Teachers of programming and electronics need a tracked robot building kit that pupils assemble themselves, open enough for every part to be seen and explained. A small specialist maker sells it through electronics and school dealers, so it has to survive repeated rebuilding, take expansion boards that dealers already stock, and leave room for two margins.

The robot drives on indoor floors, turns on the spot, and detects obstacles ahead and behind. It crosses cables and door strips. Programs are loaded by USB Micro-B and data is kept on a microSD card; both must be reachable with the robot complete. Schools own rechargeable AA cells, and want to charge them inside the robot or swap them during a lesson. Kits are stored in trays, in rooms that may be dry or damp.

| Need | Target or limit |
|---|---|
| Volume | 2,000 kits a year |
| Works cost | at most €70, for a shop price near €180 |
| Length × width × height | at most 165 × 140 × 70 mm |
| Mass with cells | at most 400 g |
| Payload | one 50 g expansion board |
| Expansion interface | Arduino R3: 10, 8, 8 and 6 ways at 2.54 mm, rows 48.26 mm apart |
| Speed, straight and level | at least 0.25 m/s |
| Clearance under the body | at least 15 mm |
| Supply | 7.2 V nominal, from AA NiMH cells |
| Charging | 12 V adapter, 5.5 × 2.1 mm plug |
| Final assembly | screwdriver and hex key, no soldering |
| Cell change | without tools |
| Room humidity | 20 to 80% |

The designer's answer:

**What the floor asks of each track**

At the limits the robot weighs 400 + 50 g, or 4.4 N. With a friction coefficient of 0.8, each track slips at 0.8 × 4.4 / 2 = 1.8 N. At an effective radius of about 24 mm, that is 0.043 N m at the sprocket.

Turning on the spot takes a little less. With no rollers between the sprockets, nearly all the weight may stand under the axles, so the scrubbing moment is at most 0.8 × 4.4 N × 48 mm = 169 N mm. Over a 107.6 mm gauge that is 1.6 N a track, or 0.038 N m. A wheelbase shorter than the gauge keeps this under the slip limit.

The hardest case is a track held fast while the motor stalls.

**The circuit board is the frame**

A moulded tub with a board inside is the usual layout. It needs a large mould and more screws, and it hides what pupils should see. I let a 134 × 87 × 1.6 mm FR4 board carry everything. With all 4.4 N at the middle of a 96 mm span, the moment is 106 N mm. Even with the width lost to holes, the stress stays under 4 MPa. At 2,000 a year the board is etched, routed and machine-placed anyway, so the frame needs no tool of its own.

The motors lie on the board, which puts the axles 5 mm above its top. Twelve-tooth sprockets set the axles 26.5 mm above the floor, and the screw heads clear it by 18.5 mm. Ten teeth would lower everything by 4 mm and miss the 15 mm target.

**Fitting six cells between sockets and motors**

Six cells at 1.2 V give 7.2 V. The expansion sockets fill the front half, and the motors start 42 mm behind the middle. About 50 mm remains between them, too little for six cells side by side. They stand in two layers of three, in a bought holder 44.6 mm wide.

One releasable cable tie passes through two slots in the board and holds cells and holder down. A screwed holder would need a tool to reach its lower cells. A 2 mm foam pad fits between the holder's end walls and stops the pack sliding across the tie.

The USB and card sockets sit at the left edge, in the 50 mm window between the two sprockets. Plug and card pass through the loop of the track.

**Tracks without a tensioner**

Snap-together plastic links would mean dozens of small parts and a tensioner. A one-piece rubber band needs neither: it is moulded for 94 mm centres and stretched by hand over 96 mm, about 1.3% longer. At 65 Shore A, each run pulls about 35 mm² × 4.6 MPa × 0.013 = 2.1 N. The slack run stays taut until the drive takes out both runs' pull, 2 × 2.1 N × 24 mm = 0.10 N m. I count on 0.09, twice the slip torque. A band that came out at 95 mm would lose nearly half of this, so the mould's tolerance and the rubber's relaxation have still to be worked in.

Two staggered rows of 27 lugs straddle a disc on each sprocket, which keeps the band on in turns. Stretched, the lugs have 12.7 mm pitch against the teeth's 12.6 mm, which leaves room for nylon to swell in damp rooms.

The band is compression moulded in natural rubber. Four outer segments draw off the ladder tread, whose soft ribs bend out of their way on the curves.

**One sprocket, one bracket**

Separate drive and idler parts would each need a mould. Instead, all four sprockets are one PA6 moulding, and motors and idlers share one PA6 bracket in two colours. That makes 8,000 of each a year from two moulds, which the €70 aim needs.

For the idler to fit the motor's bracket, a brass bearing block copies the gearhead's 12 × 10 mm section. The idler axle copies the motor's D-shaft. The bracket is a saddle, parted at its foot. Two beads under its roof press on the gearhead or block as the screws draw the ears down 0.2 mm. A rib between the beads takes side thrust, and two pegs locate it on the board.

**Motor, shaft and bracket against the load**

An N20 gearmotor at 6 V and 100:1 gives 0.04 N m rated, 0.16 N m stalled and 130 rpm. At twelve lugs of 12.7 mm a turn, that is 0.33 m/s. A 50:1 gearbox would halve the rated torque to 0.02 N m, too little for turning. A 200:1 would run at 0.17 m/s, too slow.

The sprocket overhangs, with the track's middle 10.3 mm outside the gearhead. Stalled, one run pulls 0.16 N m / 24 mm = 6.7 N. At the start of the shaft's flat, bending gives 6.7 N × 9.6 mm / 2.0 mm³ = 32 MPa and the torque about 47 MPa in shear, together 87 MPa, under half the yield of mild steel. The front bush carries about three times the pull, and its wear is to be tested.

Stalled in reverse, both runs at the idler are tight, so it carries 13 N. Its axle sees 13 × 9.6 / 2.0 = 62 MPa, a third of the least yield of 303 stainless steel. About the bracket's middle that pull has a 16 mm lever, so each of two screws 18 mm apart takes about 13 N in shear.

**Boards, leads and protection**

Proximity sensors on the flat main board would look upward, so six small boards stand upright on angle headers, three at each end. The outer ones are turned out 13°.

Motor leads are short and end in keyed plugs between the motors. The battery leads' spare length lies under the tie. No cable crosses a turning joint.

The processor limits the motors' duty to 6 V. A 0.25 A resettable fuse for each motor cuts it off when jammed. The slide switch cuts the supply of logic and motors alike. Charging is slow, at 0.15 A, and suits NiMH cells only.

**Building it and opening it again**

The works solders all boards, sockets, sensors and motor leads. The pupil then:

1. pushes each gearmotor into its bracket, drives two screws from below and plugs it in;
2. builds each idler from block, axle and set-screw collar, with a drop of removable thread locker on the set screw, and screws it on;
3. pushes the sprockets on, with a washer behind each idler's;
4. sticks down the pad, fits the cell pack, plugs it in and closes the tie;
5. inserts the card and stretches on the tracks.

Three short ribs in each sprocket's bore are crushed by the shaft and hold it by friction, about 40 N by estimate.

**Check against the brief**

- **Volume:** the processes suit it, but the moulders must confirm 8,000 sprockets, 8,000 brackets and 4,000 tracks a year from one mould each.
- **Cost:** not costed; quotations must show €70 or less before release. The board as frame, the shared sprocket and bracket, and the absence of a tensioner serve it.
- **Size:** met, at 149 × 123 × 61 mm with tracks stretched on and the tie's tail uncut.
- **Mass:** budget 320 g; a fuller sum of the parts gives about 366 g. Both are under 400 g, but cells of 31 g instead of 26 g would use 30 of the last 34 g. Not shown, and to be weighed; if it's over, the brass blocks must be lightened.
- **Payload and interface:** met. A full-size expansion board reaches over the left idler bracket, which stands 11.7 mm above the main board. On common 8.5 mm sockets it would pass 0.3 mm above the bracket, and solder points there would touch. The four sockets are therefore a raised kind, 13.6 mm high. They take 5 mm of pin, so a board with 6 mm pins and 2.5 mm spacers lies 13.6 − 5 + 6 + 2.5 = 17.1 mm up and clears the bracket by 5.4 mm, ample for solder points of about 2 mm. Stacking headers have no spacers but longer pins, and hold a board about as high. It passes 0.6 mm from the tie.
- **Speed:** 0.33 m/s by calculation, less under load; to be tested.
- **Clearance:** met, 18.5 mm; crossing cables and door strips is to be tested.
- **Access:** met; USB socket and card are reached through the left track's loop.
- **Supply:** met, six cells.
- **Charging:** missed: not yet safe for classes, and to be tested. The charger can't recognise alkaline cells, so the instructions forbid them. Pupils may still mix them in, and on charge they can leak or burst. Two leads can't show one alkaline cell among five NiMH: before release, the holder must give the charger a contact at every cell, and the charger must refuse the pack unless each proves to be NiMH, and be tried with new, part-used and mixed cells. The measurement that tells the two kinds apart, and its limits, have still to be worked out.
- **Assembly:** met for soldering and tools, but the collars' set screws can work loose without removable thread locker, so the kit has a small tube of it. Sprocket push-on force, at least the 40 N of the grip, is to be tested with pupils; the gearhead or idler axle must be supported meanwhile.
- **Cell change:** met, by the releasable tie.
- **Rebuilding:** not shown. The brackets' formed threads and the plugs need a test of repeated use; threads that strip call for metal inserts.
- **Obstacles:** three sensors look each way; their range and the gaps between them are to be measured.
- **Humidity:** tooth and lug pitches allow for it; the sprockets' grip after swelling, creep and repeated rebuilding is to be tested.

The model doesn't yet have what safe charging needs: it still has a holder without a contact at every cell, and a charger that can't tell the cells apart.

Weak spots still open:

- At the mass limit, slipping asks 0.043 N m, just over the motor's rating; turning stays just under it, on an assumed friction. The motor's maker must allow this load, or a stronger motor is needed.
- A stalled motor exceeds the 0.09 N m that keeps the track taut, so one run goes slack and may jump teeth. The band must be moulded shorter, for 0.16 N m / 48 mm = 3.3 N a run, or the current limit lowered.
- The band is cured as an oval and keeps a slight favoured position; if slow running shows it, the band must be cured as a circle.
- The nylon may sink where spokes meet hub and rim; if that distorts bore or teeth, the spokes must be thinned.

design.py (build123d, millimetres) builds the pieces and their assembly, and ends with product, the parts list, where each made piece names the folder of its shop programs. Its other words: bodies: what moves as one, the first standing still; joins: how the copies of a body hold; joints: a tree, each at 0 in the pose drawn; holds_by: the pair that keeps a setting, or hand, or load; stops: copies that meet at the end of a range; couples: gears, screws, belts and cables; rolls: how it runs on the floor; cables: drawn only; order: each copy with the way it comes from, and how far; show: about six seconds of the product at work; along: threaded on before the wire is fixed; in_place: wound, tied or threaded where it sits; yearly: how many are made in a year; spec: the ratings, loads, sizes and flows of such a product; drives: what moves each axis; tools: tool points with their payload; unit: two parts of one bought reducer or screw. Part 1 of 2:

FILE: design.py
"""Tracked teaching robot. The controller board is its frame; the front is at -x, the robot's left at -y."""

from math import cos, radians, sin, tan

from build123d import *


LEFT, RIGHT = -1, 1
SIDES = (LEFT, RIGHT)
FROM_FLOOR = (Align.CENTER, Align.CENTER, Align.MIN)
FROM_TOP = (Align.CENTER, Align.CENTER, Align.MAX)
DRAFT = 1

# Running gear
WHEELBASE, GAUGE = 96, 107.6
TEETH, TIP_R, ROOT_R = 12, 22.8, 19.6
TRACK_W, TRACK_T = 15.5, 3.7
TRACK_SPAN, TRACK_R = 94, 22.8  # as moulded, and so drawn into the teeth
AXLE_X, AXLE_Z = WHEELBASE / 2, TRACK_R + TRACK_T
LUGS, LUG_ANGLE, LUG_PHASE = 27, 360 / TEETH, 10  # stretched on, the lugs have the pitch of the teeth, also when these swell
LUG_PITCH = 2 * TRACK_SPAN / (LUGS - TEETH)
LUG_H, LUG_BASE, LUG_TOP, LUG_W, LUG_IN = 2.4, 4.2, 2.8, 5.4, 1
RIBS, RIB_W, RIB_H, RIB_FLANK, RAIL_W = 84, 0.9, 1.6, 0.2, 0.8

# Sprocket: its own +z is the outer face, +x a spoke and the flat of the bore
SPOKES, POCKET_APEX, POCKET_CORNER = 6, 1.9, 0.8
OUTER_POCKETS, INNER_POCKETS = (2.4, 16.7), (1.8, 17.3)  # the width of the spokes, and the radius inside the rim
WEB, DISC_R, POCKET_BLEND = 1.4, TIP_R + 0.1, 0.4
HUB_HALF, RIM_HALF, RIM_R, TOOTH_HALF, TOOTH_ROUND = 7.75, 7.4, 18.7, 7.2, 0.6
LOBE_BASE, LOBE_W, LOBE_R, NOTCH_CORNER = 6.8, 5.8, 2.5, 0.8
DIMPLE_D, DIMPLE_DEEP = 3, 0.3
GATE_D, GATE_H = 1.2, 0.2  # the stub of the gate stays inside the dimple
TOOTH_CORE, TOOTH_CORE_R, TOOTH_CORE_END = (1.7, 2.6), 20.6, 5.2  # each tooth is cored out from the notch behind it
HUB_D, HUB_END = 7, 9.5
BORE_D, BORE_FLAT = 3.05, 1.03  # slides on the N20's D-shaft and on the idler axle
CRUSH_D, CRUSH_W, CRUSH_L, CRUSH_AT = 2.8, 0.45, 1.8, (80, 180, 280)  # three short ribs at the bore's floor are crushed by the shaft and grip it with about 40 N
HUB_CORE_D, HUB_CORE_END = 2.3, 5.8

# Main board
BOARD_T, BOARD_HALF = 1.6, 43.5
BOARD_FRONT, BOARD_CORNER, BOARD_REAR = -66.5, -63, 67.5
EYE_X, EYE_Y, EYE_D = -63.5, 13.5, 2
TIE_SLOT = (2, 7)

# N20 gearmotor: its own z is the shaft, z = 0 the face of the gearhead
GEAR_W, GEAR_H, GEAR_L = 12, 10, 9
PLATE_T, MID_PLATE = 0.8, 5
CAN_L, CAP_L, CAN_WALL = 13.8, 1.2, 0.6
SHAFT_D, SHAFT_FLAT, SHAFT_L = 3, 1, 10  # 3 mm D-shaft, 2.5 over the flat
BUSH_D, BUSH_H = 4, 0.5
SPINDLE_D, RUN = 1, 0.06
PILLAR_AT, PILLAR_D = (4.5, 3.5), 2.2
LAYSHAFT_AT = (3.4, -1.4)
CAP_KEY = (2, CAN_WALL, 1.5)  # the brush cap's key in a notch of the can
TAG_X, TAG_W, TAG_L = 4.5, 1.5, 2
MAGNET_D, MAGNET_T, MAGNET_AT = 7, 2, 28  # four-pole encoder disc
RATIO = 100
MOTOR_L = GEAR_L + CAN_L + CAP_L
DECK_Z = AXLE_Z - GEAR_H / 2

# Bracket, the same for motors and idlers: its own +y points to the sprocket
BRACKET_W, BRACKET_L, BRACKET_H, BRACKET_EDGE = 15.2, 11.5, 11.5, 1.4
BRACKET_Y = BOARD_HALF - BRACKET_L / 2
BRACKET_FOOT, END_LEAN = 12.2, 3  # the open ends lean, since the mould's halves shut on each other there
EAR_PITCH, EAR_W, EAR_H, EAR_BLEND, PILOT_D = 18, 6.2, 4.6, 0.5, 1.6
SCREW_D, SCREW_L, SCREW_PITCH, SCREW_HEAD, SCREW_HOLE = 2, 6, 0.89, (3.5, 1.4), 2.4  # WN 1412 K20 for plastics, blunt
PLAY, LEAD_IN, ROOF_BLEND = 0.1, 0.3, 0.3
SQUEEZE, BEAD_X, BEAD_W = 0.2, 2.7, 0.8  # two beads under the roof press on the gearhead or block, and the roof springs up by this much
KEY_H, KEY_PLAY = 0.8, 0.15  # rib between the beads, clear of the pillars, that takes the side thrust
GRIP, GRIP_W, GRIP_FROM = 0.04, 2, 2  # a pad on each wall pinches the gearhead's middle plate or the block, so that both go on as one
PEG_AT, PEG_D, PEG_L, PEG_HOLE = (6.9, 3.5), 1.1, 1.2, 1.4

# Idler
GROOVE_DEEP = KEY_H + 2 * PLAY
AXLE_L, AXLE_CHAMFER, HUB_FLAT_L = 26.5, 0.3, 9.3  # of bright bar 3 h9
BEARING_D = 3.05  # reamed, so that the bar runs in it as it is sold
COLLAR_D, COLLAR_L, COLLAR_CHAMFER, COLLAR_PLAY = 7, 5, 0.3, 0.1  # DIN 705 size 3
SET_D, SET_L, SET_PITCH = 2, 3, 0.4  # thread
WASHER = (3.2, 7, 0.5)
AXLE_TIP_Y = BOARD_HALF + SHAFT_L
COLLAR_Y = BOARD_HALF - BRACKET_L - COLLAR_PLAY - COLLAR_L / 2

# Shield sockets, Arduino R3 layout: reference, x, y of the first way, ways
PITCH, ROW_GAP, SOCKET_H, SOCKET_HOLE = 2.54, 48.26, 13.6, 1
SOCKET_DEEP = 5  # a shield on 6 mm pins and 2.5 mm spacers lies 17.1 above the deck, so that its solder points clear the idler bracket
ROW_X, ROW_Y = -57.4, 20.2
SHIELD = {
    "J5": (ROW_X, ROW_Y, 8),
    "J6": (ROW_X, ROW_Y - 8.6 * PITCH, 10),
    "J7": (ROW_X + ROW_GAP, ROW_Y, 6),
    "J8": (ROW_X + ROW_GAP, ROW_Y - 7 * PITCH, 8),
}
JUMPERS = {"J9": (-34.5, 18, 90), "J10": (-15, 8.2, 0)}
POST, POST_H, PIN_GRIP = 0.64, 8.4, 0.02
TEST_HOLES = (-48.7, 24.2)

# Proximity boards: x, y of the foot of the back face, and the way that they look
SENSOR_W, SENSOR_H, SENSOR_T, SENSOR_CORNER = 12, 8.5, 1.2, 0.5
SENSOR_TOE = 13
FRONT_SENSORS = [(-60.5, -25, 180 + SENSOR_TOE), (-61.4, 0, 180), (-60.5, 25, 180 - SENSOR_TOE)]
REAR_SENSORS = [(63.6, 0, 0), *[(62.2, side * 29.5, side * SENSOR_TOE) for side in SIDES]]
SENSORS = FRONT_SENSORS + REAR_SENSORS
FINE_WAYS, FINE_PITCH, FINE_PIN, FINE_HOLE = 6, 1.27, 0.4, 0.65
FINE_OUT, FINE_UP, FINE_BODY = 2.4, 3.1, (2.1, 2.4)
SENSOR_PORT = ["GND", "SCL", "SDA", "INT", "GND", "+3V3"]

# Parts at the board's edges
CARD_X, CARD_END, CARD = -17, -50.3, (11, 15, 0.8)  # microSD
CARD_SEAT, CARD_BASE, CARD_SHELL_L, CARD_ROOF, CARD_GRIP = 0.6, (13, 10), 6, 0.2, 0.04
USB_X, USB_L, USB_MOUTH, USB_SHEET = -4.4, 5, (6.9, 1.85), 0.25  # USB Micro-B
USB_Y, USB_LIP, USB_FLARE = -BOARD_HALF - 0.1, 0.7, 35
USB_FRONT_LEGS, USB_REAR_LEGS, USB_HOLE = ((USB_MOUTH[0] + USB_SHEET) / 2, 1.4), (2.5, 4.1), 1  # four soldered legs take the plug's leverage
JACK_Y, JACK_W, JACK_L, JACK_H, JACK_FLANGE, JACK_AXIS = 13, 9, 14.4, 11, 3.5, 6.5  # PJ-102A, for a 5.5 x 2.1 plug
JACK_PINS, JACK_HOLE = [(-13.7, 0), (-7.7, 0), (-10.7, 4.7)], 1.6
SWITCH_AT, SWITCH, SWITCH_SHELL_H = (60.5, -11.4), (12, 6.4, 8.4), 5
SWITCH_THROW, SWITCH_PITCH, SWITCH_HOLE, KNOB = 4, 4, 1, (2.2, 3.2)  # pins
BACKUP_AT, BACKUP_D, BACKUP_H = (-52, 10.6), 6.8, 2.7  # MS621

# Keyed two-way plugs: length, width, height, pitch
EH, ZH, PLUG_WALL, PLUG_PROUD = (7.5, 3.8, 6, 2.5), (4.5, 3.5, 4.5, 1.5), 0.5, 1.5  # JST EH and ZH
EH_HOLE, ZH_HOLE = 0.9, 0.75
PACK_WIRE_D, MOTOR_WIRE_D = 1.4, 0.8  # 24 and 28 AWG
LEAD_CLEAR = 3.5  # of the motor leads over the encoder magnets
PACK_SOCKET_AT, MOTOR_SOCKET_AT = (57, 23.2), (44.6, 9.2)

# Six AA cells in two layers
CELL_D, CELL_L, CELL_PITCH = 14.3, 50.3, 14.6
CELL_SEAM = (8, 10.5, 0.25)
BAY_D = 14.7  # takes the largest AA cell of IEC 60086, 14.5 across
HOLDER_W, HOLDER_L, HOLDER_H, HOLDER_WALL, HOLDER_CORNER = 44.6, 58, 29, 1.5, 5.5
HOLDER_RIB, GATE_MARK_AT, GATE_MARK = (0.8, 2, 3.8), (-7.5, 6.5), (1.6, 0.4)
PACK_X, PACK_Y = 17.6, -5.5
INNER = HOLDER_L / 2 - HOLDER_WALL
PAD, PAD_CORNER = (40, 2 * INNER - 0.4, 2), 3  # fits between the holder's end walls, and so stops the pack across the tie
PAD_SQUEEZE = 0.8  # the tie beds the lower cells in the foam, which keeps it taut
PAD_WINDOW_Y, PAD_WINDOW_D = 20, 6  # for the charger's thermistor under the middle cell
PACK_Z = DECK_Z + PAD[2] - PAD_SQUEEZE + HOLDER_H / 2
LINK_W, LINK_T, BUTTON_H, EYELET_D = 4, 0.3, 1.2, 2.4
SPRING_L = 2 * INNER - BUTTON_H - CELL_L  # 7 when free
SNAP_PITCH, STUD_D, SNAP_D, SNAP_H = 12.7, 5.6, 7.6, 3.2  # PP3 snaps
CLIP, CLIP_CORNER = (21, 13, 2.4), 4.5
# The cells in series from minus to plus: column, layer, and the end wall that the plus pole faces
STRING = [(0, 1, -1), (-1, 1, 1), (-1, -1, -1), (0, -1, 1), (1, -1, -1), (1, 1, 1)]

# Cable tie
TIE_W, TIE_T, TIE_HEAD, TIE_TAIL, TIE_RISE = 4.8, 1.2, (6.5, 7.8, 5.4), 25, 16
TIE_X = HOLDER_W / 2 + 0.7
TIE_SLOTS = [PACK_X + end * (TIE_X - 0.2) for end in (-1, 1)]


def on_axle(x, side, y, angle=0):
    """On the axle line at x, y out from the middle: z points outward, x is raised by angle from the rear."""
    return Plane((x, side * y, AXLE_Z), (cos(radians(angle)), 0, sin(radians(angle))), (0, side, 0)).location


def on_deck(x, y, angle=0):
    return Location((x, y, DECK_Z), angle)


def on_bracket(x, side):
    """The beads just touch; the gap under the ears is the one that the screws draw shut"""
    return on_deck(x, side * BRACKET_Y, 90 - 90 * side) * Pos(Z=SQUEEZE)


def flat_of(place, points):
    """x, y on the board of points in a part that stands at place."""
    return [tuple((place * Pos(*point)).position)[:2] for point in points]


def row(ways, pitch):
    return [((k - (ways - 1) / 2) * pitch, 0) for k in range(ways)]


def on_track(lugs):
    """The place on the track's inner face so many lug pitches from the bottom of the rear sprocket; y points outward."""
    end, run = divmod(lugs % LUGS, LUGS / 2)
    turned, straight = min(run, TEETH / 2) * LUG_ANGLE, max(run - TEETH / 2, 0) * LUG_PITCH
    return Rot(Z=180 * end) * Pos(TRACK_SPAN / 2 - straight, 0) * Rot(Z=turned - 180) * Pos(0, TRACK_R)


def lug_places(side):
    """The two rows of lugs are staggered by half a pitch."""
    return [on_track(k + LUG_PHASE / LUG_ANGLE + (side + 1) / 4) for k in range(LUGS)]


LUG_OUTLINE = [(-LUG_TOP / 2, -LUG_H), (LUG_TOP / 2, -LUG_H), (LUG_BASE / 2, 0), (LUG_BASE / 2, 1), (-LUG_BASE / 2, 1), (-LUG_BASE / 2, 0)]
BRACKETS = [on_bracket(x, side) for x in (-AXLE_X, AXLE_X) for side in SIDES]
EARS = row(2, EAR_PITCH)
PEGS = [(end * PEG_AT[0], PEG_AT[1]) for end in (-1, 1)]
SHIELD_PLACES = {ref: on_deck(x, y - (ways - 1) * PITCH / 2, -90) for ref, (x, y, ways) in SHIELD.items()}
FINE_PINS = [(FINE_OUT, y) for y, _ in row(FINE_WAYS, FINE_PITCH)]
USB_PINS = [(end * x, y) for x, y in (USB_FRONT_LEGS, USB_REAR_LEGS) for end in (-1, 1)]
USB_PLACE, JACK_PLACE, SWITCH_PLACE = on_deck(USB_X, USB_Y), on_deck(BOARD_REAR, JACK_Y), on_deck(*SWITCH_AT)
CARD_PLACE, PACK_SOCKET_PLACE = on_deck(CARD_X, -BOARD_HALF), on_deck(*PACK_SOCKET_AT, 90)
MOTOR_SOCKET_PLACES = [on_deck(MOTOR_SOCKET_AT[0], side * MOTOR_SOCKET_AT[1]) for side in SIDES]

# Plated holes of the leaded parts, by reference: the hole's diameter and the places of the pins in their order
LEADS = {
    "BT2": (EH_HOLE, flat_of(PACK_SOCKET_PLACE, row(2, EH[3]))),
    "J2": (JACK_HOLE, flat_of(JACK_PLACE, JACK_PINS)),
    "J3": (ZH_HOLE, flat_of(MOTOR_SOCKET_PLACES[0], row(2, ZH[3]))),
    "J4": (ZH_HOLE, flat_of(MOTOR_SOCKET_PLACES[1], row(2, ZH[3]))),
    **{ref: (SOCKET_HOLE, flat_of(SHIELD_PLACES[ref], row(SHIELD[ref][2], PITCH))) for ref in SHIELD},
    **{ref: (SOCKET_HOLE, flat_of(on_deck(*at), row(2, PITCH))) for ref, at in JUMPERS.items()},
    **{f"J{11 + k}": (FINE_HOLE, flat_of(on_deck(*at), FINE_PINS)) for k, at in enumerate(SENSORS)},
    "J17": (SOCKET_HOLE, flat_of(on_deck(*TEST_HOLES), row(2, PITCH))),
    "J18": (USB_HOLE, flat_of(USB_PLACE, USB_PINS)),
    "SW1": (SWITCH_HOLE, flat_of(SWITCH_PLACE, row(3, -SWITCH_PITCH))),
}
SCREW_HOLES = [at for place in BRACKETS for at in flat_of(place, EARS)]
PEG_HOLES = [at for place in BRACKETS for at in flat_of(place, PEGS)]
EYES = [(EYE_X, side * EYE_Y) for side in SIDES]


# Running gear


def make_track():
    """Endless rubber band: a ladder tread outside, two rows of drive lugs inside."""
    with BuildPart() as track:
        with BuildSketch(Plane.XZ):
            SlotCenterToCenter(TRACK_SPAN, 2 * AXLE_Z)
            SlotCenterToCenter(TRACK_SPAN, 2 * TRACK_R, mode=Mode.SUBTRACT)
        extrude(amount=TRACK_W / 2, both=True)
        with BuildSketch(Plane.XZ):
            for k in range(RIBS):
                # The tread opens out where it bends round a sprocket
                behind, ahead = ((on_track((k + j) * LUGS / RIBS) * Pos(0, TRACK_T)).position for j in (0, 1))
                half = ((ahead - behind).length - RIB_W) / 2
                with Locations(on_track((k + 0.5) * LUGS / RIBS) * Pos(0, TRACK_T)):
                    Polygon((RIB_FLANK - half, -RIB_H), (half - RIB_FLANK, -RIB_H), (half + RIB_FLANK, RIB_H), (-half - RIB_FLANK, RIB_H), align=None)
        extrude(amount=TRACK_W / 2 - RAIL_W, both=True, mode=Mode.SUBTRACT)
        for side in SIDES:
            with BuildSketch(Plane.XZ.offset(-side * LUG_IN)):
                with Locations(*lug_places(side)):
                    Polygon(*LUG_OUTLINE, align=None)
            extrude(amount=LUG_W, dir=(0, side, 0))
    return track.part


def make_sprocket():
    """Six pockets and twelve round lobes in each face; the disc between the rows of lobes guides the track."""
    lean, half_turn = tan(radians(DRAFT)), radians(180 / SPOKES)
    narrow = lean * (RIM_HALF - WEB / 2)
    faces = ((Plane.XY, LUG_ANGLE / 2, OUTER_POCKETS), (Plane.XY.reverse(), 0, INNER_POCKETS))
    # The outer face is a low dome; on the inner face, rim and hub stand proud
    half = [(RIM_R, TOOTH_HALF), (RIM_R, WEB / 2), (DISC_R - lean * WEB / 2, WEB / 2)]
    outer = [(0, HUB_HALF), (HUB_D / 2, HUB_HALF), *half]
    inner = [(0, HUB_END), (HUB_D / 2 - 0.1, HUB_END), (HUB_D / 2, HUB_HALF), (RIM_R - 0.3, RIM_HALF), *half]
    with BuildPart() as lobes:
        with BuildSketch() as outline:
            Circle(ROOT_R)
            with PolarLocations(ROOT_R - 0.5, TEETH):
                reach = TIP_R - ROOT_R + 0.5
                Polygon((0, -LOBE_BASE / 2), (reach, -LOBE_W / 2), (reach, LOBE_W / 2), (0, LOBE_BASE / 2), align=None)
            fillet([v for v in outline.vertices() if v.center().length > TIP_R], LOBE_R)
            fillet([v for v in outline.vertices() if v.center().length < ROOT_R + 0.1], NOTCH_CORNER)
        extrude(amount=TOOTH_HALF - WEB / 2)
        draft(lobes.faces().filter_by(Axis.Z, reverse=True), Plane.XY, DRAFT)
        fillet(lobes.edges().group_by(Axis.Z)[-1], TOOTH_ROUND)
    with BuildPart() as sprocket:
        with BuildSketch(Plane.XZ):
            Polygon(*[(r, -z) for r, z in inner], (DISC_R, 0), *reversed(outer), align=None)
        revolve(axis=Axis.Z)
        with Locations(*[plane.offset(WEB / 2).location * Rot(Z=stagger + LUG_ANGLE / 2) for plane, stagger, _ in faces]):
            add(lobes.part)
        for plane, stagger, (spoke, rim) in faces:
            # The pocket as it is at the web; it widens toward the face
            apex = (spoke / 2 + narrow) / sin(half_turn)
            with BuildSketch(mode=Mode.PRIVATE) as pocket:
                Polygon((apex, 0), (apex + TIP_R, -TIP_R * tan(half_turn)), (apex + TIP_R, TIP_R * tan(half_turn)), align=None)
                Circle(rim - narrow, mode=Mode.INTERSECT)
                fillet(pocket.vertices().sort_by(Axis.X)[0], POCKET_APEX)
                fillet([v for v in pocket.vertices() if abs(v.Y) > rim / 3], POCKET_CORNER)
            with BuildSketch(plane.offset(WEB / 2)):
                with PolarLocations(0, SPOKES, 180 / SPOKES):
                    add(pocket.sketch)
            extrude(amount=HUB_END, taper=-DRAFT, mode=Mode.SUBTRACT)
            with BuildSketch(plane.offset(WEB / 2)):
                with PolarLocations(TOOTH_CORE_R, TEETH, stagger):
                    RectangleRounded(*TOOTH_CORE, 0.5)
            extrude(amount=-TOOTH_CORE_END - WEB / 2, taper=DRAFT, mode=Mode.SUBTRACT)
        floors = [face for face in sprocket.faces().filter_by(Axis.Z) if HUB_D / 2 < face.center().length < RIM_R and abs(face.center().Z) < WEB]
        fillet([edge for face in floors for edge in face.edges()], POCKET_BLEND)
        # D-bore: the shaft's tip stops on its floor
        with BuildSketch(Plane.XY.offset(-HUB_END)):
            Circle(BORE_D / 2)
            with Locations((BORE_FLAT, 0)):
                Rectangle(BORE_D, BORE_D, align=(Align.MIN, Align.CENTER), mode=Mode.SUBTRACT)
        extrude(amount=HUB_END + AXLE_TIP_Y - GAUGE / 2, mode=Mode.SUBTRACT)
        with BuildSketch(Plane.XY.offset(AXLE_TIP_Y - GAUGE / 2)):
            with Locations(*[Rot(Z=angle) * Pos(BORE_D / 2, 0) for angle in CRUSH_AT]):
                Rectangle(CRUSH_W, CRUSH_W)
            Circle(CRUSH_D / 2, mode=Mode.SUBTRACT)
        extrude(amount=-CRUSH_L)
        with Locations((0, 0, -HUB_END)):
            Cone(BORE_D / 2 + LEAD_IN, BORE_FLAT - 0.1, 0.9, align=FROM_FLOOR, mode=Mode.SUBTRACT)
        with BuildSketch(Plane.XY.offset(AXLE_TIP_Y - GAUGE / 2)):
            with Locations((-0.2, 0)):
                Circle(HUB_CORE_D / 2)
        extrude(amount=HUB_CORE_END, taper=DRAFT, mode=Mode.SUBTRACT)
        with Locations((0, 0, HUB_HALF)):
            Cone(DIMPLE_D / 2 - DIMPLE_DEEP, DIMPLE_D / 2, DIMPLE_DEEP, align=FROM_TOP, mode=Mode.SUBTRACT)
        with BuildSketch(Plane.XY.offset(HUB_HALF - DIMPLE_DEEP)):
            Circle(GATE_D / 2)
        extrude(amount=GATE_H, taper=DRAFT)
    return sprocket.part


def make_bracket_blank():
    """The bracket's outside: a saddle with two ears."""
    with BuildPart() as blank:
        with BuildSketch(Plane.XZ):
            Trapezoid(BRACKET_W, BRACKET_H, 90 - DRAFT, align=(Align.CENTER, Align.MIN))
        extrude(amount=BRACKET_FOOT, both=True)
        with BuildSketch(Plane.YZ):
            Trapezoid(BRACKET_FOOT, BRACKET_H, 90 - END_LEAN, align=(Align.CENTER, Align.MIN))
        extrude(amount=BRACKET_W, both=True, mode=Mode.INTERSECT)
        fillet(blank.edges().filter_by(Axis.Y).group_by(Axis.Z)[-1], BRACKET_EDGE)
        with BuildSketch():
            SlotCenterToCenter(EAR_PITCH, EAR_W)
        extrude(amount=EAR_H, taper=DRAFT)
        ear_tops = blank.faces().filter_by(Axis.Z).group_by(Axis.Z)[1]
        fillet([face.edges().sort_by_distance((0, 0, EAR_H))[0] for face in ear_tops], EAR_BLEND)
    return blank.part


def make_bracket():
    """Clamps a gearhead or a bearing block to the board; the ears seat on the board, and the roof is the spring."""
    roof, half = GEAR_H + PLAY, GEAR_W / 2 + PLAY
    foot = half + roof * tan(radians(DRAFT / 2))
    blank = make_bracket_blank()
    with BuildPart() as bracket:
        add(blank)
        with BuildSketch(Plane.XZ) as tunnel:
            wall = [(foot + 0.1, 0), (foot, LEAD_IN), (half, roof)]
            Polygon(*wall, *[(-x, z) for x, z in reversed(wall)], align=None)
            fillet(tunnel.vertices().group_by(Axis.Y)[-1], ROOF_BLEND)
        extrude(amount=BRACKET_L, both=True, mode=Mode.SUBTRACT)
        with BuildSketch(Plane.YZ):
            with Locations((BRACKET_L / 2 - (PLATE_T + MID_PLATE) / 2, GEAR_H - KEY_H)):
                key = (MID_PLATE - PLATE_T) / 2 - KEY_PLAY
                Polygon((0.2 - key, 0), (key - 0.2, 0), (key, 0.2), (key, 2 * KEY_H), (-key, 2 * KEY_H), (-key, 0.2), align=None)
        extrude(amount=BEAD_X, both=True)
        with BuildSketch(Plane.XZ):
            with Locations(*[(side * BEAD_X, GEAR_H - SQUEEZE + BEAD_W / 2) for side in SIDES]):
                Circle(BEAD_W / 2)
        extrude(amount=BRACKET_L / 2 - LEAD_IN, both=True)
        with BuildSketch(Plane.XZ.offset(MID_PLATE + (PLATE_T - BRACKET_L) / 2)):
            Polygon((foot, GRIP_FROM / 2), (foot, roof), (GEAR_W / 2 - GRIP, roof), (GEAR_W / 2 - GRIP, GRIP_FROM), align=None)
            mirror(about=Plane.YZ)
        extrude(amount=GRIP_W / 2, both=True)
        with Locations(*EARS):
            Cylinder(PILOT_D / 2, EAR_H + EAR_BLEND, align=FROM_FLOOR, mode=Mode.SUBTRACT)
            Cone(PILOT_D / 2 + LEAD_IN, PILOT_D / 2, LEAD_IN, align=FROM_FLOOR, mode=Mode.SUBTRACT)
        with Locations(*PEGS):
            Cone(PEG_D / 2 - 0.1, PEG_D / 2, PEG_L, align=FROM_TOP)
    return bracket.part


def make_bearing_block():
    """Brass block of the gearhead's section; z = 0 is the face toward the sprocket, and a groove takes the bracket's rib."""
    with BuildPart() as block:
        Box(GEAR_W, GEAR_H, BRACKET_L, align=FROM_TOP)
        Cylinder(BEARING_D / 2, BRACKET_L, align=FROM_TOP, mode=Mode.SUBTRACT)
        chamfer(block.edges().filter_by(GeomType.CIRCLE), LEAD_IN)
        with Locations((0, GEAR_H / 2, -PLATE_T)):
            Box(GEAR_W, 2 * GROOVE_DEEP, MID_PLATE - PLATE_T, align=FROM_TOP, mode=Mode.SUBTRACT)
    return block.part


def make_idler_axle():
    """z = 0 is the tip in the sprocket, flatted like the motor's shaft because all four sprockets are alike."""
    with BuildPart() as axle:
        Cylinder(SHAFT_D / 2, AXLE_L, align=FROM_TOP)
        chamfer(axle.edges().filter_by(GeomType.CIRCLE), AXLE_CHAMFER)
        with Locations((SHAFT_FLAT + SHAFT_D / 2, 0, 0)):
            Box(SHAFT_D, SHAFT_D, HUB_FLAT_L, align=FROM_TOP, mode=Mode.SUBTRACT)
    return axle.part


# Boards


def make_main_board():
    with BuildPart() as board:
        with BuildSketch():
            with BuildLine():
                Polyline((BOARD_CORNER, -BOARD_HALF), (BOARD_REAR, -BOARD_HALF), (BOARD_REAR, BOARD_HALF), (BOARD_CORNER, BOARD_HALF))
                ThreePointArc((BOARD_CORNER, BOARD_HALF), (BOARD_FRONT, 0), (BOARD_CORNER, -BOARD_HALF))
            make_face()
            with Locations(*[(x, 0) for x in TIE_SLOTS]):
                SlotOverall(TIE_SLOT[1], TIE_SLOT[0], rotation=90, mode=Mode.SUBTRACT)
            for d, places in [(SCREW_HOLE, SCREW_HOLES), (PEG_HOLE, PEG_HOLES), (EYE_D, EYES), *LEADS.values()]:
                with Locations(*places):
                    Circle(d / 2, mode=Mode.SUBTRACT)
        extrude(amount=BOARD_T)
    return board.part


def make_sensor_board():
    """Stands on its edge y = 0; the parts are on the +z face, which looks outward."""
    with BuildPart() as board:
        with BuildSketch():
            RectangleRounded(SENSOR_W, SENSOR_H, SENSOR_CORNER, align=(Align.CENTER, Align.MIN))
            with Locations(*[(x, FINE_UP) for x, _ in row(FINE_WAYS, FINE_PITCH)]):
                Circle(FINE_HOLE / 2, mode=Mode.SUBTRACT)
        extrude(amount=SENSOR_T)
    return board.part


def make_pad():
    with BuildPart() as pad:
        with BuildSketch():
            RectangleRounded(PAD[0], PAD[1], PAD_CORNER)
            with Locations((0, PAD_WINDOW_Y)):
                Circle(PAD_WINDOW_D / 2, mode=Mode.SUBTRACT)
        extrude(amount=PAD[2])
    return pad.part


# Gearmotor, bought as one unit


PILLARS = [(end * PILLAR_AT[0], end * PILLAR_AT[1]) for end in (-1, 1)]
LAYSHAFTS = [(end * LAYSHAFT_AT[0], end * LAYSHAFT_AT[1]) for end in (-1, 1)]
CAP_KEYS = [(0, end * (GEAR_H - CAN_WALL) / 2, CAP_L - MOTOR_L) for end in (-1, 1)]


def make_gearhead():
    with BuildPart() as head:
        for depth in (0, MID_PLATE, GEAR_L - PLATE_T):
            with BuildSketch(Plane.XY.offset(-depth)):
                RectangleRounded(GEAR_W, GEAR_H, 0.6)
            extrude(amount=-PLATE_T)
        with Locations(*PILLARS):
            Cylinder(PILLAR_D / 2, GEAR_L, align=FROM_TOP)
        with Locations(*LAYSHAFTS):
            Cylinder(SPINDLE_D / 2, GEAR_L, align=FROM_TOP, mode=Mode.SUBTRACT)
        Cylinder(BUSH_D / 2, BUSH_H, align=FROM_FLOOR)
        Cylinder((SHAFT_D + RUN) / 2, 2 * GEAR_L, mode=Mode.SUBTRACT)
    return head.part


def make_gear_stack():
    """Compound spur gears on their pin, as plain discs"""
    with BuildPart() as stack:
        Cylinder(SPINDLE_D / 2, GEAR_L, align=FROM_TOP)
        for r, top, width in ((1, 1, 1.7), (2.1, 2.9, 0.8), (1.2, 3.7, 0.5), (2.1, 4.2, 0.6), (1.2, 6, 1), (2.5, 7, 0.9)):
            with Locations((0, 0, -top)):
                Cylinder(r, width, align=FROM_TOP)
    return stack.part


def make_output_shaft():
    with BuildPart() as shaft:
        with Locations((0, 0, SHAFT_L)):
            Cylinder(SHAFT_D / 2, SHAFT_L + MID_PLATE + PLATE_T, align=FROM_TOP)
        chamfer(shaft.edges().sort_by(Axis.Z)[-1], AXLE_CHAMFER)
        with Locations((SHAFT_FLAT + SHAFT_D / 2, 0, SHAFT_L)):
            Box(SHAFT_D, SHAFT_D, HUB_FLAT_L, align=FROM_TOP, mode=Mode.SUBTRACT)
        with Locations((0, 0, -PLATE_T - 0.1)):
            Cylinder(2.6, 1.8, align=FROM_TOP)
    return shaft.part


def can_section(less=0):
    with BuildSketch(mode=Mode.PRIVATE) as section:
        Circle(GEAR_W / 2 - less)
        Rectangle(GEAR_W, GEAR_H - 2 * less, mode=Mode.INTERSECT)
    return section.sketch


def make_motor_can():
    """Drawn steel can with its two magnets."""
    outside, inside = can_section(), can_section(CAN_WALL)
    with BuildPart() as can:
        extrude(Pos(Z=-GEAR_L) * outside, -CAN_L)
        extrude(Pos(Z=-GEAR_L - CAN_WALL) * inside, -CAN_L, mode=Mode.SUBTRACT)
        with BuildSketch(Plane.XY.offset(-GEAR_L - 2)):
            add(inside)
            Circle(4.1, mode=Mode.SUBTRACT)
            Rectangle(4, GEAR_H, mode=Mode.SUBTRACT)
        extrude(amount=-8.5)
        Cylinder((SPINDLE_D + RUN) / 2, MOTOR_L, align=FROM_TOP, mode=Mode.SUBTRACT)
        with BuildSketch(Plane.XZ.offset(GEAR_H / 2), Plane.XZ.offset(-GEAR_H / 2 + 0.2)):
            with Locations(*[(x, -GEAR_L - CAN_L / 2) for x in (-2, 2)]):
                SlotOverall(4.6, 0.8, rotation=90)
        extrude(amount=-0.2, mode=Mode.SUBTRACT)
        with Locations(*CAP_KEYS):
            Box(*CAP_KEY, align=FROM_FLOOR, mode=Mode.SUBTRACT)
    return can.part


def make_brush_cap():
    outside = can_section()
    with BuildPart() as cap:
        extrude(Pos(Z=-MOTOR_L) * outside, CAP_L)
        with Locations(*CAP_KEYS):
            Box(*CAP_KEY, align=FROM_FLOOR)
        with Locations((0, 0, -MOTOR_L)):
            Cylinder(2.5, CAP_L, align=FROM_TOP)
        Cylinder((SPINDLE_D + RUN) / 2, 2 * MOTOR_L, align=FROM_TOP, mode=Mode.SUBTRACT)
    return cap.part


def make_motor_tag():
    with BuildPart() as tag:
        Box(0.3, TAG_W, TAG_L, align=FROM_TOP)
        with Locations((0, 0, -0.6 * TAG_L)):
            Cylinder(0.35, 1, rotation=(0, 90, 0), mode=Mode.SUBTRACT)
    return tag.part


def make_armature():
    """Spindle with pinion, wound core and commutator"""
    tail = MAGNET_AT + MAGNET_T / 2
    with BuildPart() as armature:
        for r, top, end in ((SPINDLE_D / 2, 6.4, tail), (1.1, 6.4, 8.9), (1, 9.7, 10.2), (3.2, 10.2, 20.3), (3.8, 11.3, 19.2), (1.4, 20.3, 22.7)):
            with Locations((0, 0, -top)):
                Cylinder(r, end - top, align=FROM_TOP)
    return armature.part


def make_encoder_magnet():
    with BuildPart() as magnet:
        Cylinder(MAGNET_D / 2, MAGNET_T)
        chamfer(magnet.edges().filter_by(GeomType.CIRCLE), 0.2)
        Cylinder(SPINDLE_D / 2, MAGNET_T, mode=Mode.SUBTRACT)
    return magnet.part


# Bought parts on the board; z = 0 is the board's top

LEAD_L = BOARD_T + 1


def make_shield_socket(ways):
    with BuildPart() as socket:
        Box(ways * PITCH, PITCH, SOCKET_H, align=FROM_FLOOR)
        with Locations(*row(ways, PITCH)):
            Box(0.6, 0.4, LEAD_L, align=FROM_TOP)
            with Locations((0, 0, SOCKET_H)):
                Box(1, 1, SOCKET_DEEP, align=FROM_TOP, mode=Mode.SUBTRACT)
        chamfer([edge for wire in socket.faces().sort_by(Axis.Z)[-1].inner_wires() for edge in wire.edges()], 0.25)
    return socket.part


def make_jumper_base():
    with BuildPart() as base:
        with BuildSketch():
            with Locations(*row(2, PITCH)):
                RectangleRounded(PITCH + 0.2, PITCH, 0.5)
                Rectangle(POST - PIN_GRIP, POST - PIN_GRIP, mode=Mode.SUBTRACT)
        extrude(amount=PITCH)
    return base.part


def make_jumper_pin():
    with BuildPart() as pin:
        with Locations((0, 0, -LEAD_L)):
            Box(POST, POST, LEAD_L + POST_H, align=FROM_FLOOR)
        chamfer(pin.edges().group_by(Axis.Z)[-1], 0.15)
    return pin.part


def make_angle_header():
    """Insulator of a sensor board's header; +x points outward."""
    with BuildPart() as header:
        with BuildSketch():
            with Locations((FINE_OUT, 0)):
                Rectangle(FINE_BODY[0], FINE_WAYS * FINE_PITCH)
            with Locations(*FINE_PINS):
                Rectangle(FINE_PIN - PIN_GRIP, FINE_PIN - PIN_GRIP, mode=Mode.SUBTRACT)
        extrude(amount=FINE_BODY[1])
    return header.part


def make_angle_pin():
    half = FINE_PIN / 2
    with BuildPart() as pin:
        with BuildSketch(Plane.XZ) as bent:
            Polygon((-half, -LEAD_L), (half, -LEAD_L), (half, FINE_UP + half), (-FINE_OUT - 1.3, FINE_UP + half), (-FINE_OUT - 1.3, FINE_UP - half), (-half, FINE_UP - half), align=None)
            fillet(bent.vertices().group_by(Axis.X)[-1].sort_by(Axis.Y)[-1], FINE_PIN)
        extrude(amount=half, both=True)
    return pin.part


def make_card_socket():
    """Moulded base of the microSD socket; y = 0 is the board's edge."""
    with BuildPart() as base:
        Box(*CARD_BASE, CARD_SEAT + CARD[2], align=(Align.CENTER, Align.MIN, Align.MIN))
        with Locations((0, CARD_BASE[1], 0)):
            Box(CARD_BASE[0] - 1, CARD_SHELL_L, CARD_SEAT + CARD[2] + CARD_ROOF, align=(Align.CENTER, Align.MAX, Align.MIN))
        with Locations((0, CARD_END + BOARD_HALF, CARD_SEAT)):
            Box(CARD[0] - CARD_GRIP, CARD[1], CARD[2], align=(Align.CENTER, Align.MIN, Align.MIN), mode=Mode.SUBTRACT)
    return base.part


def make_card_shell():
    with BuildPart() as shell:
        with Locations((0, CARD_BASE[1], CARD_SEAT + CARD[2] + CARD_ROOF)):
            Box(CARD_BASE[0] - 1, CARD_SHELL_L, CARD_ROOF, align=(Align.CENTER, Align.MAX, Align.MIN))
    return shell.part


def make_card():
    """y = 0 is the end with the finger ridge."""
    w, length, t = CARD
    with BuildPart() as card:
        with BuildSketch() as outline:
            Polygon((-w / 2, 0), (w / 2, 0), (w / 2, 8.6), (w / 2 - 1.3, 9.9), (w / 2 - 1.3, length), (-w / 2, length), align=None)
            fillet(outline.vertices().group_by(Axis.Y)[0], 0.8)
        extrude(amount=t)
        with Locations((0, 0.3, t)):
            Box(w - 1, 1.4, 0.2, align=(Align.CENTER, Align.MIN, Align.MIN))
    return card.part


def make_usb_shell():
    """y = 0 is the mouth."""
    w, h = USB_MOUTH
    with BuildPart() as shell:
        for grow, length, mode in ((USB_SHEET, USB_L, Mode.ADD), (0, USB_L - USB_SHEET, Mode.SUBTRACT)):
            with BuildSketch(Plane.XZ):
                side = [(w / 2 - 0.75 + grow / 2, USB_SHEET - grow), (w / 2 + grow, USB_SHEET + 0.75 - grow / 2), (w / 2 + grow, USB_SHEET + h + grow)]
                Polygon(*side, *[(-x, z) for x, z in reversed(side)], align=None)
            extrude(amount=-length, mode=mode)
        with Locations(*[(x, 1.9, h + USB_SHEET) for x in (-2.3, 2.3)]):
            Box(0.7, 1.3, 1, mode=Mode.SUBTRACT)
        # Flared lips lead the plug in
        for x, z, turn, width in ((0, h + USB_SHEET, 0, w - 1), (w / 2, h - 0.3, 90, 0.8), (0, USB_SHEET, 180, w - 2), (-w / 2, h - 0.3, 270, 0.8)):
            with Locations(Pos(x, 0, z) * Rot(Y=turn) * Rot(X=-USB_FLARE)):
                Box(width, USB_LIP, USB_SHEET, align=(Align.CENTER, Align.MAX, Align.MIN))
        with Locations(*[(x, y, -BOARD_T) for x, y in USB_PINS[:2]]):
            Box(USB_SHEET, 0.8, BOARD_T + h, align=FROM_FLOOR)
        with Locations(*USB_PINS[2:]):
            Box(0.7, USB_SHEET, BOARD_T, align=FROM_TOP)
    return shell.part


def make_usb_tongue():
    with BuildPart() as tongue:
        with Locations((0, USB_L - USB_SHEET, USB_SHEET + USB_MOUTH[1])):
            Box(5.2, 1.2, USB_MOUTH[1], align=(Align.CENTER, Align.MAX, Align.MAX))
            with Locations((0, 0, -0.3)):
                Box(5, 3.9, 0.6, align=(Align.CENTER, Align.MAX, Align.MAX))
    return tongue.part


def make_charge_jack():
    """x = 0 is the mouth."""
    with BuildPart() as jack:
        Box(JACK_FLANGE, JACK_W, JACK_H, align=(Align.MAX, Align.CENTER, Align.MIN))
        Box(JACK_L, JACK_W, JACK_AXIS, align=(Align.MAX, Align.CENTER, Align.MIN))
        with BuildSketch(Plane.YZ):
            with Locations((0, JACK_AXIS)):
                Circle(JACK_W / 2 - 0.5)
        extrude(amount=-JACK_L)
        with BuildSketch(Plane.YZ):
            with Locations((0, JACK_AXIS)):
                Circle(3.15)
        extrude(amount=-10, mode=Mode.SUBTRACT)
        with Locations((0, 0, JACK_AXIS)):
            Cylinder(1, 2 * JACK_L, rotation=(0, 90, 0), mode=Mode.SUBTRACT)
        with Locations(*[(x, y, -LEAD_L) for x, y in JACK_PINS]):
            Box(1, 0.5, LEAD_L + 3, align=FROM_FLOOR)
    return jack.part


def make_jack_pin():
    """Centre pin, riveted to its tag on the jack's back."""
    with BuildPart() as pin:
        with BuildSketch(Plane.YZ.offset(-JACK_L)):
            with Locations((0, JACK_AXIS)):
                Circle(1)
        extrude(amount=JACK_L - 1.5)
        fillet(pin.edges().sort_by(Axis.X)[-1], 0.8)
        with BuildSketch(Plane.YZ.offset(-JACK_L)):
            with Locations((0, JACK_AXIS)):
                Circle(2.2)
                Rectangle(2.4, JACK_AXIS - 0.5, align=(Align.CENTER, Align.MAX))
        extrude(amount=-0.4)
    return pin.part


def make_switch_shell():
    with BuildPart() as shell:
        Box(SWITCH[0], SWITCH[1], SWITCH_SHELL_H, align=FROM_FLOOR)
        fillet(shell.edges().filter_by(Axis.Z), 0.4)
        with Locations(*row(3, SWITCH_PITCH)):
            Box(0.7, 0.4, LEAD_L, align=FROM_TOP)
    return shell.part


def make_switch_bezel():
    """z = 0 is the top of the shell; the ends of the slot stop the slider."""
    height = SWITCH[2] - SWITCH_SHELL_H
    with BuildPart() as bezel:
        with BuildSketch():
            RectangleRounded(SWITCH[0], SWITCH[1], 0.6)
        extrude(amount=height)
        with BuildSketch(Plane.XY.offset(height)):
            RectangleRounded(SWITCH[0] + 0.6, SWITCH[1] + 0.4, 0.9)
        extrude(amount=-1.2)
        with Locations((0, 0, height)):
            Box(SWITCH[0] - 1.6, SWITCH[1] - 1.6, 1.6, align=FROM_TOP, mode=Mode.SUBTRACT)
        Box(KNOB[0] + SWITCH_THROW, KNOB[1] + 0.2, height, align=FROM_FLOOR, mode=Mode.SUBTRACT)
        Box(KNOB[0] + SWITCH_THROW + 4.4, KNOB[1] + 1.2, 1, align=FROM_FLOOR, mode=Mode.SUBTRACT)
    return bezel.part


def make_switch_slider():
    with BuildPart() as slider:
        Box(KNOB[0] + 4, KNOB[1] + 1, 0.9, align=FROM_FLOOR)
        Box(*KNOB, SWITCH[2] - SWITCH_SHELL_H + 0.4, align=FROM_FLOOR)
        chamfer(slider.edges().group_by(Axis.Z)[-1], 0.2)
    return slider.part


def make_backup_cell():
    """Button cell with its crimped seam, on two solder tabs."""
    with BuildPart() as cell:
        with Locations((0, 0, BACKUP_H)):
            Cylinder(BACKUP_D / 2, 2.1, align=FROM_TOP)
        fillet(cell.edges().filter_by(GeomType.CIRCLE), 0.4)
        with BuildSketch(Plane.XY.offset(BACKUP_H)):
            Circle(BACKUP_D / 2 - 0.6)
            Circle(BACKUP_D / 2 - 0.9, mode=Mode.SUBTRACT)
        extrude(amount=-0.2, mode=Mode.SUBTRACT)
        with Locations(*[(x, -1.5) for x in (-0.75, 0.75)]):
            Box(0.6, 6.5, BACKUP_H - 2, align=FROM_FLOOR)
    return cell.part


def make_plug_socket(size):
    """A slot in one wall keys the plug."""
    length, width, height, pitch = size
    with BuildPart() as socket:
        Box(length, width, height, align=FROM_FLOOR)
        with Locations((0, 0, 1)):
            Box(length - 2 * PLUG_WALL, width - 2 * PLUG_WALL, height, align=FROM_FLOOR, mode=Mode.SUBTRACT)
            Box(1, width, height, align=(Align.CENTER, Align.MAX, Align.MIN), mode=Mode.SUBTRACT)
        with Locations(*[(x, y, -LEAD_L) for x, y in row(2, pitch)]):
            Cylinder(0.25, LEAD_L + height - 1, align=FROM_FLOOR)
    return socket.part


def make_plug(size):
    length, width, height, pitch = size
    with BuildPart() as plug:
        with Locations((0, 0, 1)):
            Box(length - 2 * PLUG_WALL, width - 2 * PLUG_WALL, height - 1, align=FROM_FLOOR)
            chamfer(plug.edges().group_by(Axis.Z)[0], LEAD_IN)
            Box(0.9, width / 2, height - 1, align=(Align.CENTER, Align.MAX, Align.MIN))
        with Locations((0, 0, height)):
            Box(length, width - 2 * PLUG_WALL, PLUG_PROUD, align=FROM_FLOOR)
        with Locations(*row(2, pitch)):
            Cylinder(0.25, height, align=FROM_FLOOR, mode=Mode.SUBTRACT)
    return plug.part


# Battery pack, bought; the holder's origin is its middle


def on_wall(cell, wall):
    """Where a cell's axis meets the inside of an end wall of the holder."""
    return Vector(cell[0] * CELL_PITCH, wall * INNER, cell[1] * CELL_PITCH / 2)


def cell_place(cell):
    return Plane(on_wall(cell, -cell[2]) + Vector(0, cell[2] * SPRING_L, 0), (1, 0, 0), (0, cell[2], 0)).location


# Each link runs from a plus pole to the spring of the next cell
LINKS = [Plane(on_wall(a, a[2]), on_wall(b, a[2]) - on_wall(a, a[2]), (0, -a[2], 0)).location for a, b in zip(STRING, STRING[1:])]
MINUS_PLACE = Plane(on_wall(STRING[0], 1), (1, 0, 0), (0, -1, 0)).location
PLUS_PLACE = Plane(on_wall(STRING[-1], 1), (-1, 0, 0), (0, -1, 0)).location
SNAP_SHIFT = (CELL_PITCH - SNAP_PITCH) / 2


def make_cell_holder():
    with BuildPart() as holder:
        with BuildSketch(Plane.XZ.offset(INNER), Plane.XZ.offset(-HOLDER_L / 2)):
            RectangleRounded(HOLDER_W, HOLDER_H, HOLDER_CORNER)
        extrude(amount=HOLDER_WALL)
        # Cradles between the end walls
        with BuildSketch(Plane.XZ):
            Rectangle(HOLDER_W, CELL_PITCH - 4)
            Rectangle(CELL_PITCH + 2, CELL_PITCH + 1)
            with GridLocations(CELL_PITCH, CELL_PITCH, 3, 2):
                Circle(BAY_D / 2, mode=Mode.SUBTRACT)
        extrude(amount=INNER, both=True)
        # Side cheeks at the corners grip the outer cells
        with BuildSketch(Plane.XZ.offset(INNER), Plane.XZ.offset(12 - INNER)):
            Rectangle(HOLDER_W, CELL_PITCH + 3)
            Rectangle(2 * CELL_PITCH + BAY_D, HOLDER_H, mode=Mode.SUBTRACT)
        extrude(amount=-12)
        # Ribs on the end walls part the bays
        with GridLocations(CELL_PITCH, 2 * INNER - HOLDER_RIB[1], 2, 2):
            with Locations(*[(0, 0, layer * ((HOLDER_H - HOLDER_RIB[2]) / 2 - 1)) for layer in (-1, 1)]):
                Box(*HOLDER_RIB)
        with BuildSketch(Plane.XZ.offset(HOLDER_L / 2)):
            with Locations(GATE_MARK_AT):
                Circle(GATE_MARK[0] / 2)
        extrude(amount=-GATE_MARK[1], mode=Mode.SUBTRACT)
        with Locations(*LINKS):
            with Locations((CELL_PITCH / 2, 0)):
                Box(CELL_PITCH, LINK_W + 0.4, LINK_T + 0.2, align=FROM_FLOOR, mode=Mode.SUBTRACT)
        with Locations(*LINKS, MINUS_PLACE, PLUS_PLACE):
            Cylinder(EYELET_D / 2, HOLDER_WALL, align=FROM_TOP, mode=Mode.SUBTRACT)
    return holder.part


def holder_spring():
    """Conical contact spring, squeezed by its cell, drawn as three coils"""
    with BuildPart(mode=Mode.PRIVATE) as spring:
        with BuildSketch(Plane.XZ):
            for k in range(3):
                with Locations((3.6 - 0.7 * k, 0.4 + k * (SPRING_L - 0.75) / 2)):
                    Circle(0.35)
        revolve(axis=Axis.Z)
        with BuildSketch(Plane.XZ):
            Polygon((3.4, 0.3), (3.8, 0.3), (2.4, SPRING_L - 0.3), (2, SPRING_L - 0.3), align=None)
        extrude(amount=0.25, both=True)
        Cylinder(3.7, LINK_T, align=FROM_FLOOR)
    return spring.part


def make_holder_link():
    """An eyelet for one cell's plus pole, and the spring for the next one's minus."""
    spring = holder_spring()
    with BuildPart() as link:
        with BuildSketch():
            with Locations((CELL_PITCH / 2, 0)):
                SlotCenterToCenter(CELL_PITCH, LINK_W)
        extrude(amount=LINK_T)
        Cylinder(2.5, BUTTON_H, align=FROM_FLOOR)
        Cylinder(EYELET_D / 2, HOLDER_WALL, align=FROM_TOP)
        with Locations((0, 0, -HOLDER_WALL)):
            Cone(1.5, 1.8, 0.4, align=FROM_TOP)
            Cylinder(0.85, 2 * HOLDER_WALL, mode=Mode.SUBTRACT)
        with Locations((CELL_PITCH, 0)):
            add(spring)
    return link.part

def make_plus_terminal():
    with BuildPart() as terminal:
        Cylinder(2.5, BUTTON_H, align=FROM_FLOOR)
        Cylinder(EYELET_D / 2, HOLDER_WALL, align=FROM_TOP)
        with Locations((SNAP_SHIFT, 0, -HOLDER_WALL)):
            Cylinder(STUD_D / 2, SNAP_H, align=FROM_TOP)
    return terminal.part


def make_minus_terminal():
    spring = holder_spring()
    with BuildPart() as terminal:
        add(spring)
        Cylinder(EYELET_D / 2, HOLDER_WALL, align=FROM_TOP)
        with Locations((SNAP_SHIFT, 0, -HOLDER_WALL)):
            Cylinder(SNAP_D / 2, SNAP_H, align=FROM_TOP)
            with Locations((0, 0, -0.4)):
                Cylinder(STUD_D / 2, SNAP_H, align=FROM_TOP, mode=Mode.SUBTRACT)
    return terminal.part


def make_snap_clip():
    """z = 0 is the face toward the holder."""
    with BuildPart() as clip:
        with BuildSketch():
            RectangleRounded(CLIP[0], CLIP[1], CLIP_CORNER)
        extrude(amount=-CLIP[2])
        fillet(clip.edges().group_by(Axis.Z)[0], 0.8)
    return clip.part


def make_clip_socket():
    with BuildPart() as socket:
        Cylinder(SNAP_D / 2, SNAP_H, align=FROM_FLOOR)
        with Locations((0, 0, 0.4)):
            Cylinder(STUD_D / 2, SNAP_H, align=FROM_FLOOR, mode=Mode.SUBTRACT)
    return socket.part


def make_clip_stud():
    with BuildPart() as stud:
        Cylinder(STUD_D / 2, SNAP_H, align=FROM_FLOOR)
        chamfer(stud.edges().sort_by(Axis.Z)[-1], LEAD_IN)
    return stud.part


def make_cell():
    with BuildPart() as cell:
        Cylinder(CELL_D / 2, CELL_L - 1.2, align=FROM_FLOOR)
        chamfer(cell.edges().filter_by(GeomType.CIRCLE), 0.4)
        Cylinder(2.55, CELL_L, align=FROM_FLOOR)
        # The sleeve ends in a seam round each pole
        with BuildSketch(Plane.XY, Plane.XY.offset(CELL_L - 1.2)):
            Circle(CELL_SEAM[1] / 2)
            Circle(CELL_SEAM[0] / 2, mode=Mode.SUBTRACT)
        extrude(amount=CELL_SEAM[2], both=True, mode=Mode.SUBTRACT)
    return cell.part


def make_cable_tie():
    """Closed round the pack and the board, its tail uncut; the origin is the middle of the pack in x and z."""
    top, bottom, inner = (CELL_PITCH + CELL_D) / 2, DECK_Z - BOARD_T - PACK_Z, TIE_X - TIE_T / 2
    with BuildPart() as tie:
        for grow, mode in ((TIE_T, Mode.ADD), (0, Mode.SUBTRACT)):
            with BuildSketch(Plane.XZ) as loop:
                with Locations((0, (top + bottom) / 2)):
                    Rectangle(2 * (inner + grow), top - bottom + 2 * grow)
                fillet(loop.vertices().group_by(Axis.Y)[-1].sort_by(Axis.X)[0], CELL_D / 2 + 0.5 + grow)
                fillet(loop.vertices().group_by(Axis.Y)[0], 0.7 + grow)
            extrude(amount=TIE_W / 2, both=True, mode=mode)
        head = Plane((TIE_X + 0.6, 0, top + 1.3), (cos(radians(TIE_RISE)), 0, sin(radians(TIE_RISE))), (-sin(radians(TIE_RISE)), 0, cos(radians(TIE_RISE))))
        with BuildSketch(head.offset(1.6)):
            RectangleRounded(TIE_HEAD[0], TIE_HEAD[1], 0.6)
        extrude(amount=-TIE_HEAD[2])
        with BuildSketch(head.offset(0.5)) as tail:
            Rectangle(TIE_TAIL + TIE_HEAD[0] / 2, TIE_W, align=(Align.MIN, Align.CENTER))
            fillet(tail.vertices().group_by(Axis.X)[-1], TIE_W / 2 - 0.3)
        extrude(amount=-TIE_T)
    return tie.part


# Fasteners


def make_screw():
    with BuildPart() as screw:
        Cylinder(SCREW_HEAD[0] / 2, SCREW_HEAD[1], align=FROM_FLOOR)
        fillet(screw.edges().sort_by(Axis.Z)[-1], 0.6)
        with BuildSketch(Plane.XY.offset(SCREW_HEAD[1])):
            Rectangle(2, 0.5)
            Rectangle(0.5, 2)
        extrude(amount=-0.9, mode=Mode.SUBTRACT)
        Cylinder(SCREW_D / 2, SCREW_L, align=FROM_TOP)
        chamfer(screw.edges().sort_by(Axis.Z)[0], 0.25)
    return screw.part


def make_collar():
    with BuildPart() as collar:
        Cylinder(COLLAR_D / 2, COLLAR_L)
        Cylinder(SHAFT_D / 2, COLLAR_L, mode=Mode.SUBTRACT)
        chamfer(collar.edges().filter_by(GeomType.CIRCLE), COLLAR_CHAMFER)
        with BuildSketch(Plane.YZ):
            Circle(SET_D / 2)
        extrude(amount=COLLAR_D, mode=Mode.SUBTRACT)
    return collar.part


def make_set_screw():
    with BuildPart() as screw:
        Cylinder(SET_D / 2, SET_L, align=FROM_TOP)
        chamfer(screw.edges().sort_by(Axis.Z)[0], 0.24)
        with BuildSketch():
            RegularPolygon(0.45, 6, major_radius=False)
        extrude(amount=-1.2, mode=Mode.SUBTRACT)
    return screw.part


def make_washer():
    with BuildPart() as washer:
        Cylinder(WASHER[1] / 2, WASHER[2], align=FROM_FLOOR)
        Cylinder(WASHER[0] / 2, WASHER[2], align=FROM_FLOOR, mode=Mode.SUBTRACT)
    return washer.part


# The way that each sprocket's flat points: its notches meet the lugs
IDLER_TURN = {LEFT: LUG_PHASE + 5 * LUG_ANGLE, RIGHT: LUG_PHASE + 5.5 * LUG_ANGLE}
DRIVE_TURN = {LEFT: LUG_PHASE - LUG_ANGLE / 2, RIGHT: LUG_PHASE + LUG_ANGLE}
MOTORS = [on_axle(AXLE_X, side, BOARD_HALF) for side in SIDES]
PACK = Pos(PACK_X, PACK_Y, PACK_Z)
CLIP_PLACE = PACK * MINUS_PLACE * Pos(CELL_PITCH / 2, 0, -HOLDER_WALL - SNAP_H - 0.4)

if __name__ == "__main__":
    track, sprocket, bracket, block = make_track(), make_sprocket(), make_bracket(), make_bearing_block()
    axle, collar, set_screw, washer, screw = make_idler_axle(), make_collar(), make_set_screw(), make_washer(), make_screw()
    gearhead, stack, shaft, can = make_gearhead(), make_gear_stack(), make_output_shaft(), make_motor_can()
    cap, tag, armature, magnet = make_brush_cap(), make_motor_tag(), make_armature(), make_encoder_magnet()
    sensor, header, angle_pin = make_sensor_board(), make_angle_header(), make_angle_pin()
    socket_8, jumper, jumper_pin = make_shield_socket(8), make_jumper_base(), make_jumper_pin()
    motor_socket, motor_plug, cell, link = make_plug_socket(ZH), make_plug(ZH), make_cell(), make_holder_link()
    assembly = Compound(children=[
        Pos(Z=DECK_Z - BOARD_T) * make_main_board(),  # Main board-1
        *[Pos(0, side * GAUGE / 2, AXLE_Z) * track for side in SIDES],  # Track
        *[on_axle(AXLE_X, side, GAUGE / 2, DRIVE_TURN[side]) * sprocket for side in SIDES],  # Sprocket
        *[on_axle(-AXLE_X, side, GAUGE / 2, IDLER_TURN[side]) * sprocket for side in SIDES],  # Sprocket
        *[place * bracket for place in BRACKETS[:2]],  # Idler bracket
        *[place * bracket for place in BRACKETS[2:]],  # Motor bracket
        *[Pos(x, y, DECK_Z - BOARD_T) * Rot(X=180) * screw for x, y in SCREW_HOLES],  # Bracket screw
        *[on_axle(-AXLE_X, side, BOARD_HALF, 90 + 90 * side) * block for side in SIDES],  # Bearing block
        *[on_axle(-AXLE_X, side, AXLE_TIP_Y, IDLER_TURN[side]) * axle for side in SIDES],  # Idler axle
        *[on_axle(-AXLE_X, side, GAUGE / 2 - HUB_END - WASHER[2]) * washer for side in SIDES],  # Thrust washer
        *[on_axle(-AXLE_X, side, COLLAR_Y, IDLER_TURN[side]) * collar for side in SIDES],  # Collar
        *[on_axle(-AXLE_X, side, COLLAR_Y, IDLER_TURN[side]) * Pos(X=SHAFT_D / 2 + SET_L) * Rot(Y=90) * set_screw for side in SIDES],  # Set screw
        *[place * gearhead for place in MOTORS],  # Gearhead
        *[place * Pos(*at) * stack for place in MOTORS for at in LAYSHAFTS],  # Gear stack
        *[on_axle(AXLE_X, side, BOARD_HALF, DRIVE_TURN[side]) * shaft for side in SIDES],  # Output shaft
        *[place * can for place in MOTORS],  # Motor can
        *[place * cap for place in MOTORS],  # Brush cap
        *[place * Pos(x, 0, -MOTOR_L) * tag for place in MOTORS for x in (-TAG_X, TAG_X)],  # Motor tag
        *[place * armature for place in MOTORS],  # Armature
        *[place * Pos(Z=-MAGNET_AT) * magnet for place in MOTORS],  # Encoder magnet
        *[on_deck(*at) * Plane.YZ.location * sensor for at in SENSORS],  # Sensor board
        *[on_deck(*at) * header for at in SENSORS],  # Angle header
        *[on_deck(*at) * Pos(*pin) * angle_pin for at in SENSORS for pin in FINE_PINS],  # Angle pin
        *[SHIELD_PLACES[ref] * socket_8 for ref in ("J5", "J8")],  # Shield socket 8
        SHIELD_PLACES["J6"] * make_shield_socket(10),  # Shield socket 10-1
        SHIELD_PLACES["J7"] * make_shield_socket(6),  # Shield socket 6-1
        *[on_deck(*at) * jumper for at in JUMPERS.values()],  # Pin header
        *[on_deck(*at) * Pos(*pin) * jumper_pin for at in JUMPERS.values() for pin in row(2, PITCH)],  # Header pin
        CARD_PLACE * make_card_socket(),  # Card socket-1
        CARD_PLACE * make_card_shell(),  # Card shell-1
        Pos(CARD_X, CARD_END, DECK_Z + CARD_SEAT) * make_card(),  # Memory card-1
        USB_PLACE * make_usb_shell(),  # USB socket-1
        USB_PLACE * make_usb_tongue(),  # USB tongue-1
        JACK_PLACE * make_charge_jack(),  # Charge jack-1
        JACK_PLACE * make_jack_pin(),  # Jack pin-1
        SWITCH_PLACE * make_switch_shell(),  # Power switch-1
        SWITCH_PLACE * Pos(Z=SWITCH_SHELL_H) * make_switch_bezel(),  # Switch bezel-1
        SWITCH_PLACE * Pos(-SWITCH_THROW / 2, 0, SWITCH_SHELL_H) * make_switch_slider(),  # Switch slider-1
        on_deck(*BACKUP_AT) * make_backup_cell(),  # Backup cell-1
        PACK_SOCKET_PLACE * make_plug_socket(EH),  # Battery socket-1
        PACK_SOCKET_PLACE * make_plug(EH),  # Battery plug-1
        *[place * motor_socket for place in MOTOR_SOCKET_PLACES],  # Motor socket
        *[place * motor_plug for place in MOTOR_SOCKET_PLACES],  # Motor plug
        on_deck(PACK_X, PACK_Y) * make_pad(),  # Pad-1
        PACK * make_cell_holder(),  # Cell holder-1
        *[PACK * place * link for place in LINKS],  # Holder link
        PACK * PLUS_PLACE * make_plus_terminal(),  # Plus terminal-1
        PACK * MINUS_PLACE * make_minus_terminal(),  # Minus terminal-1
        *[PACK * cell_place(at) * cell for at in STRING],  # Cell
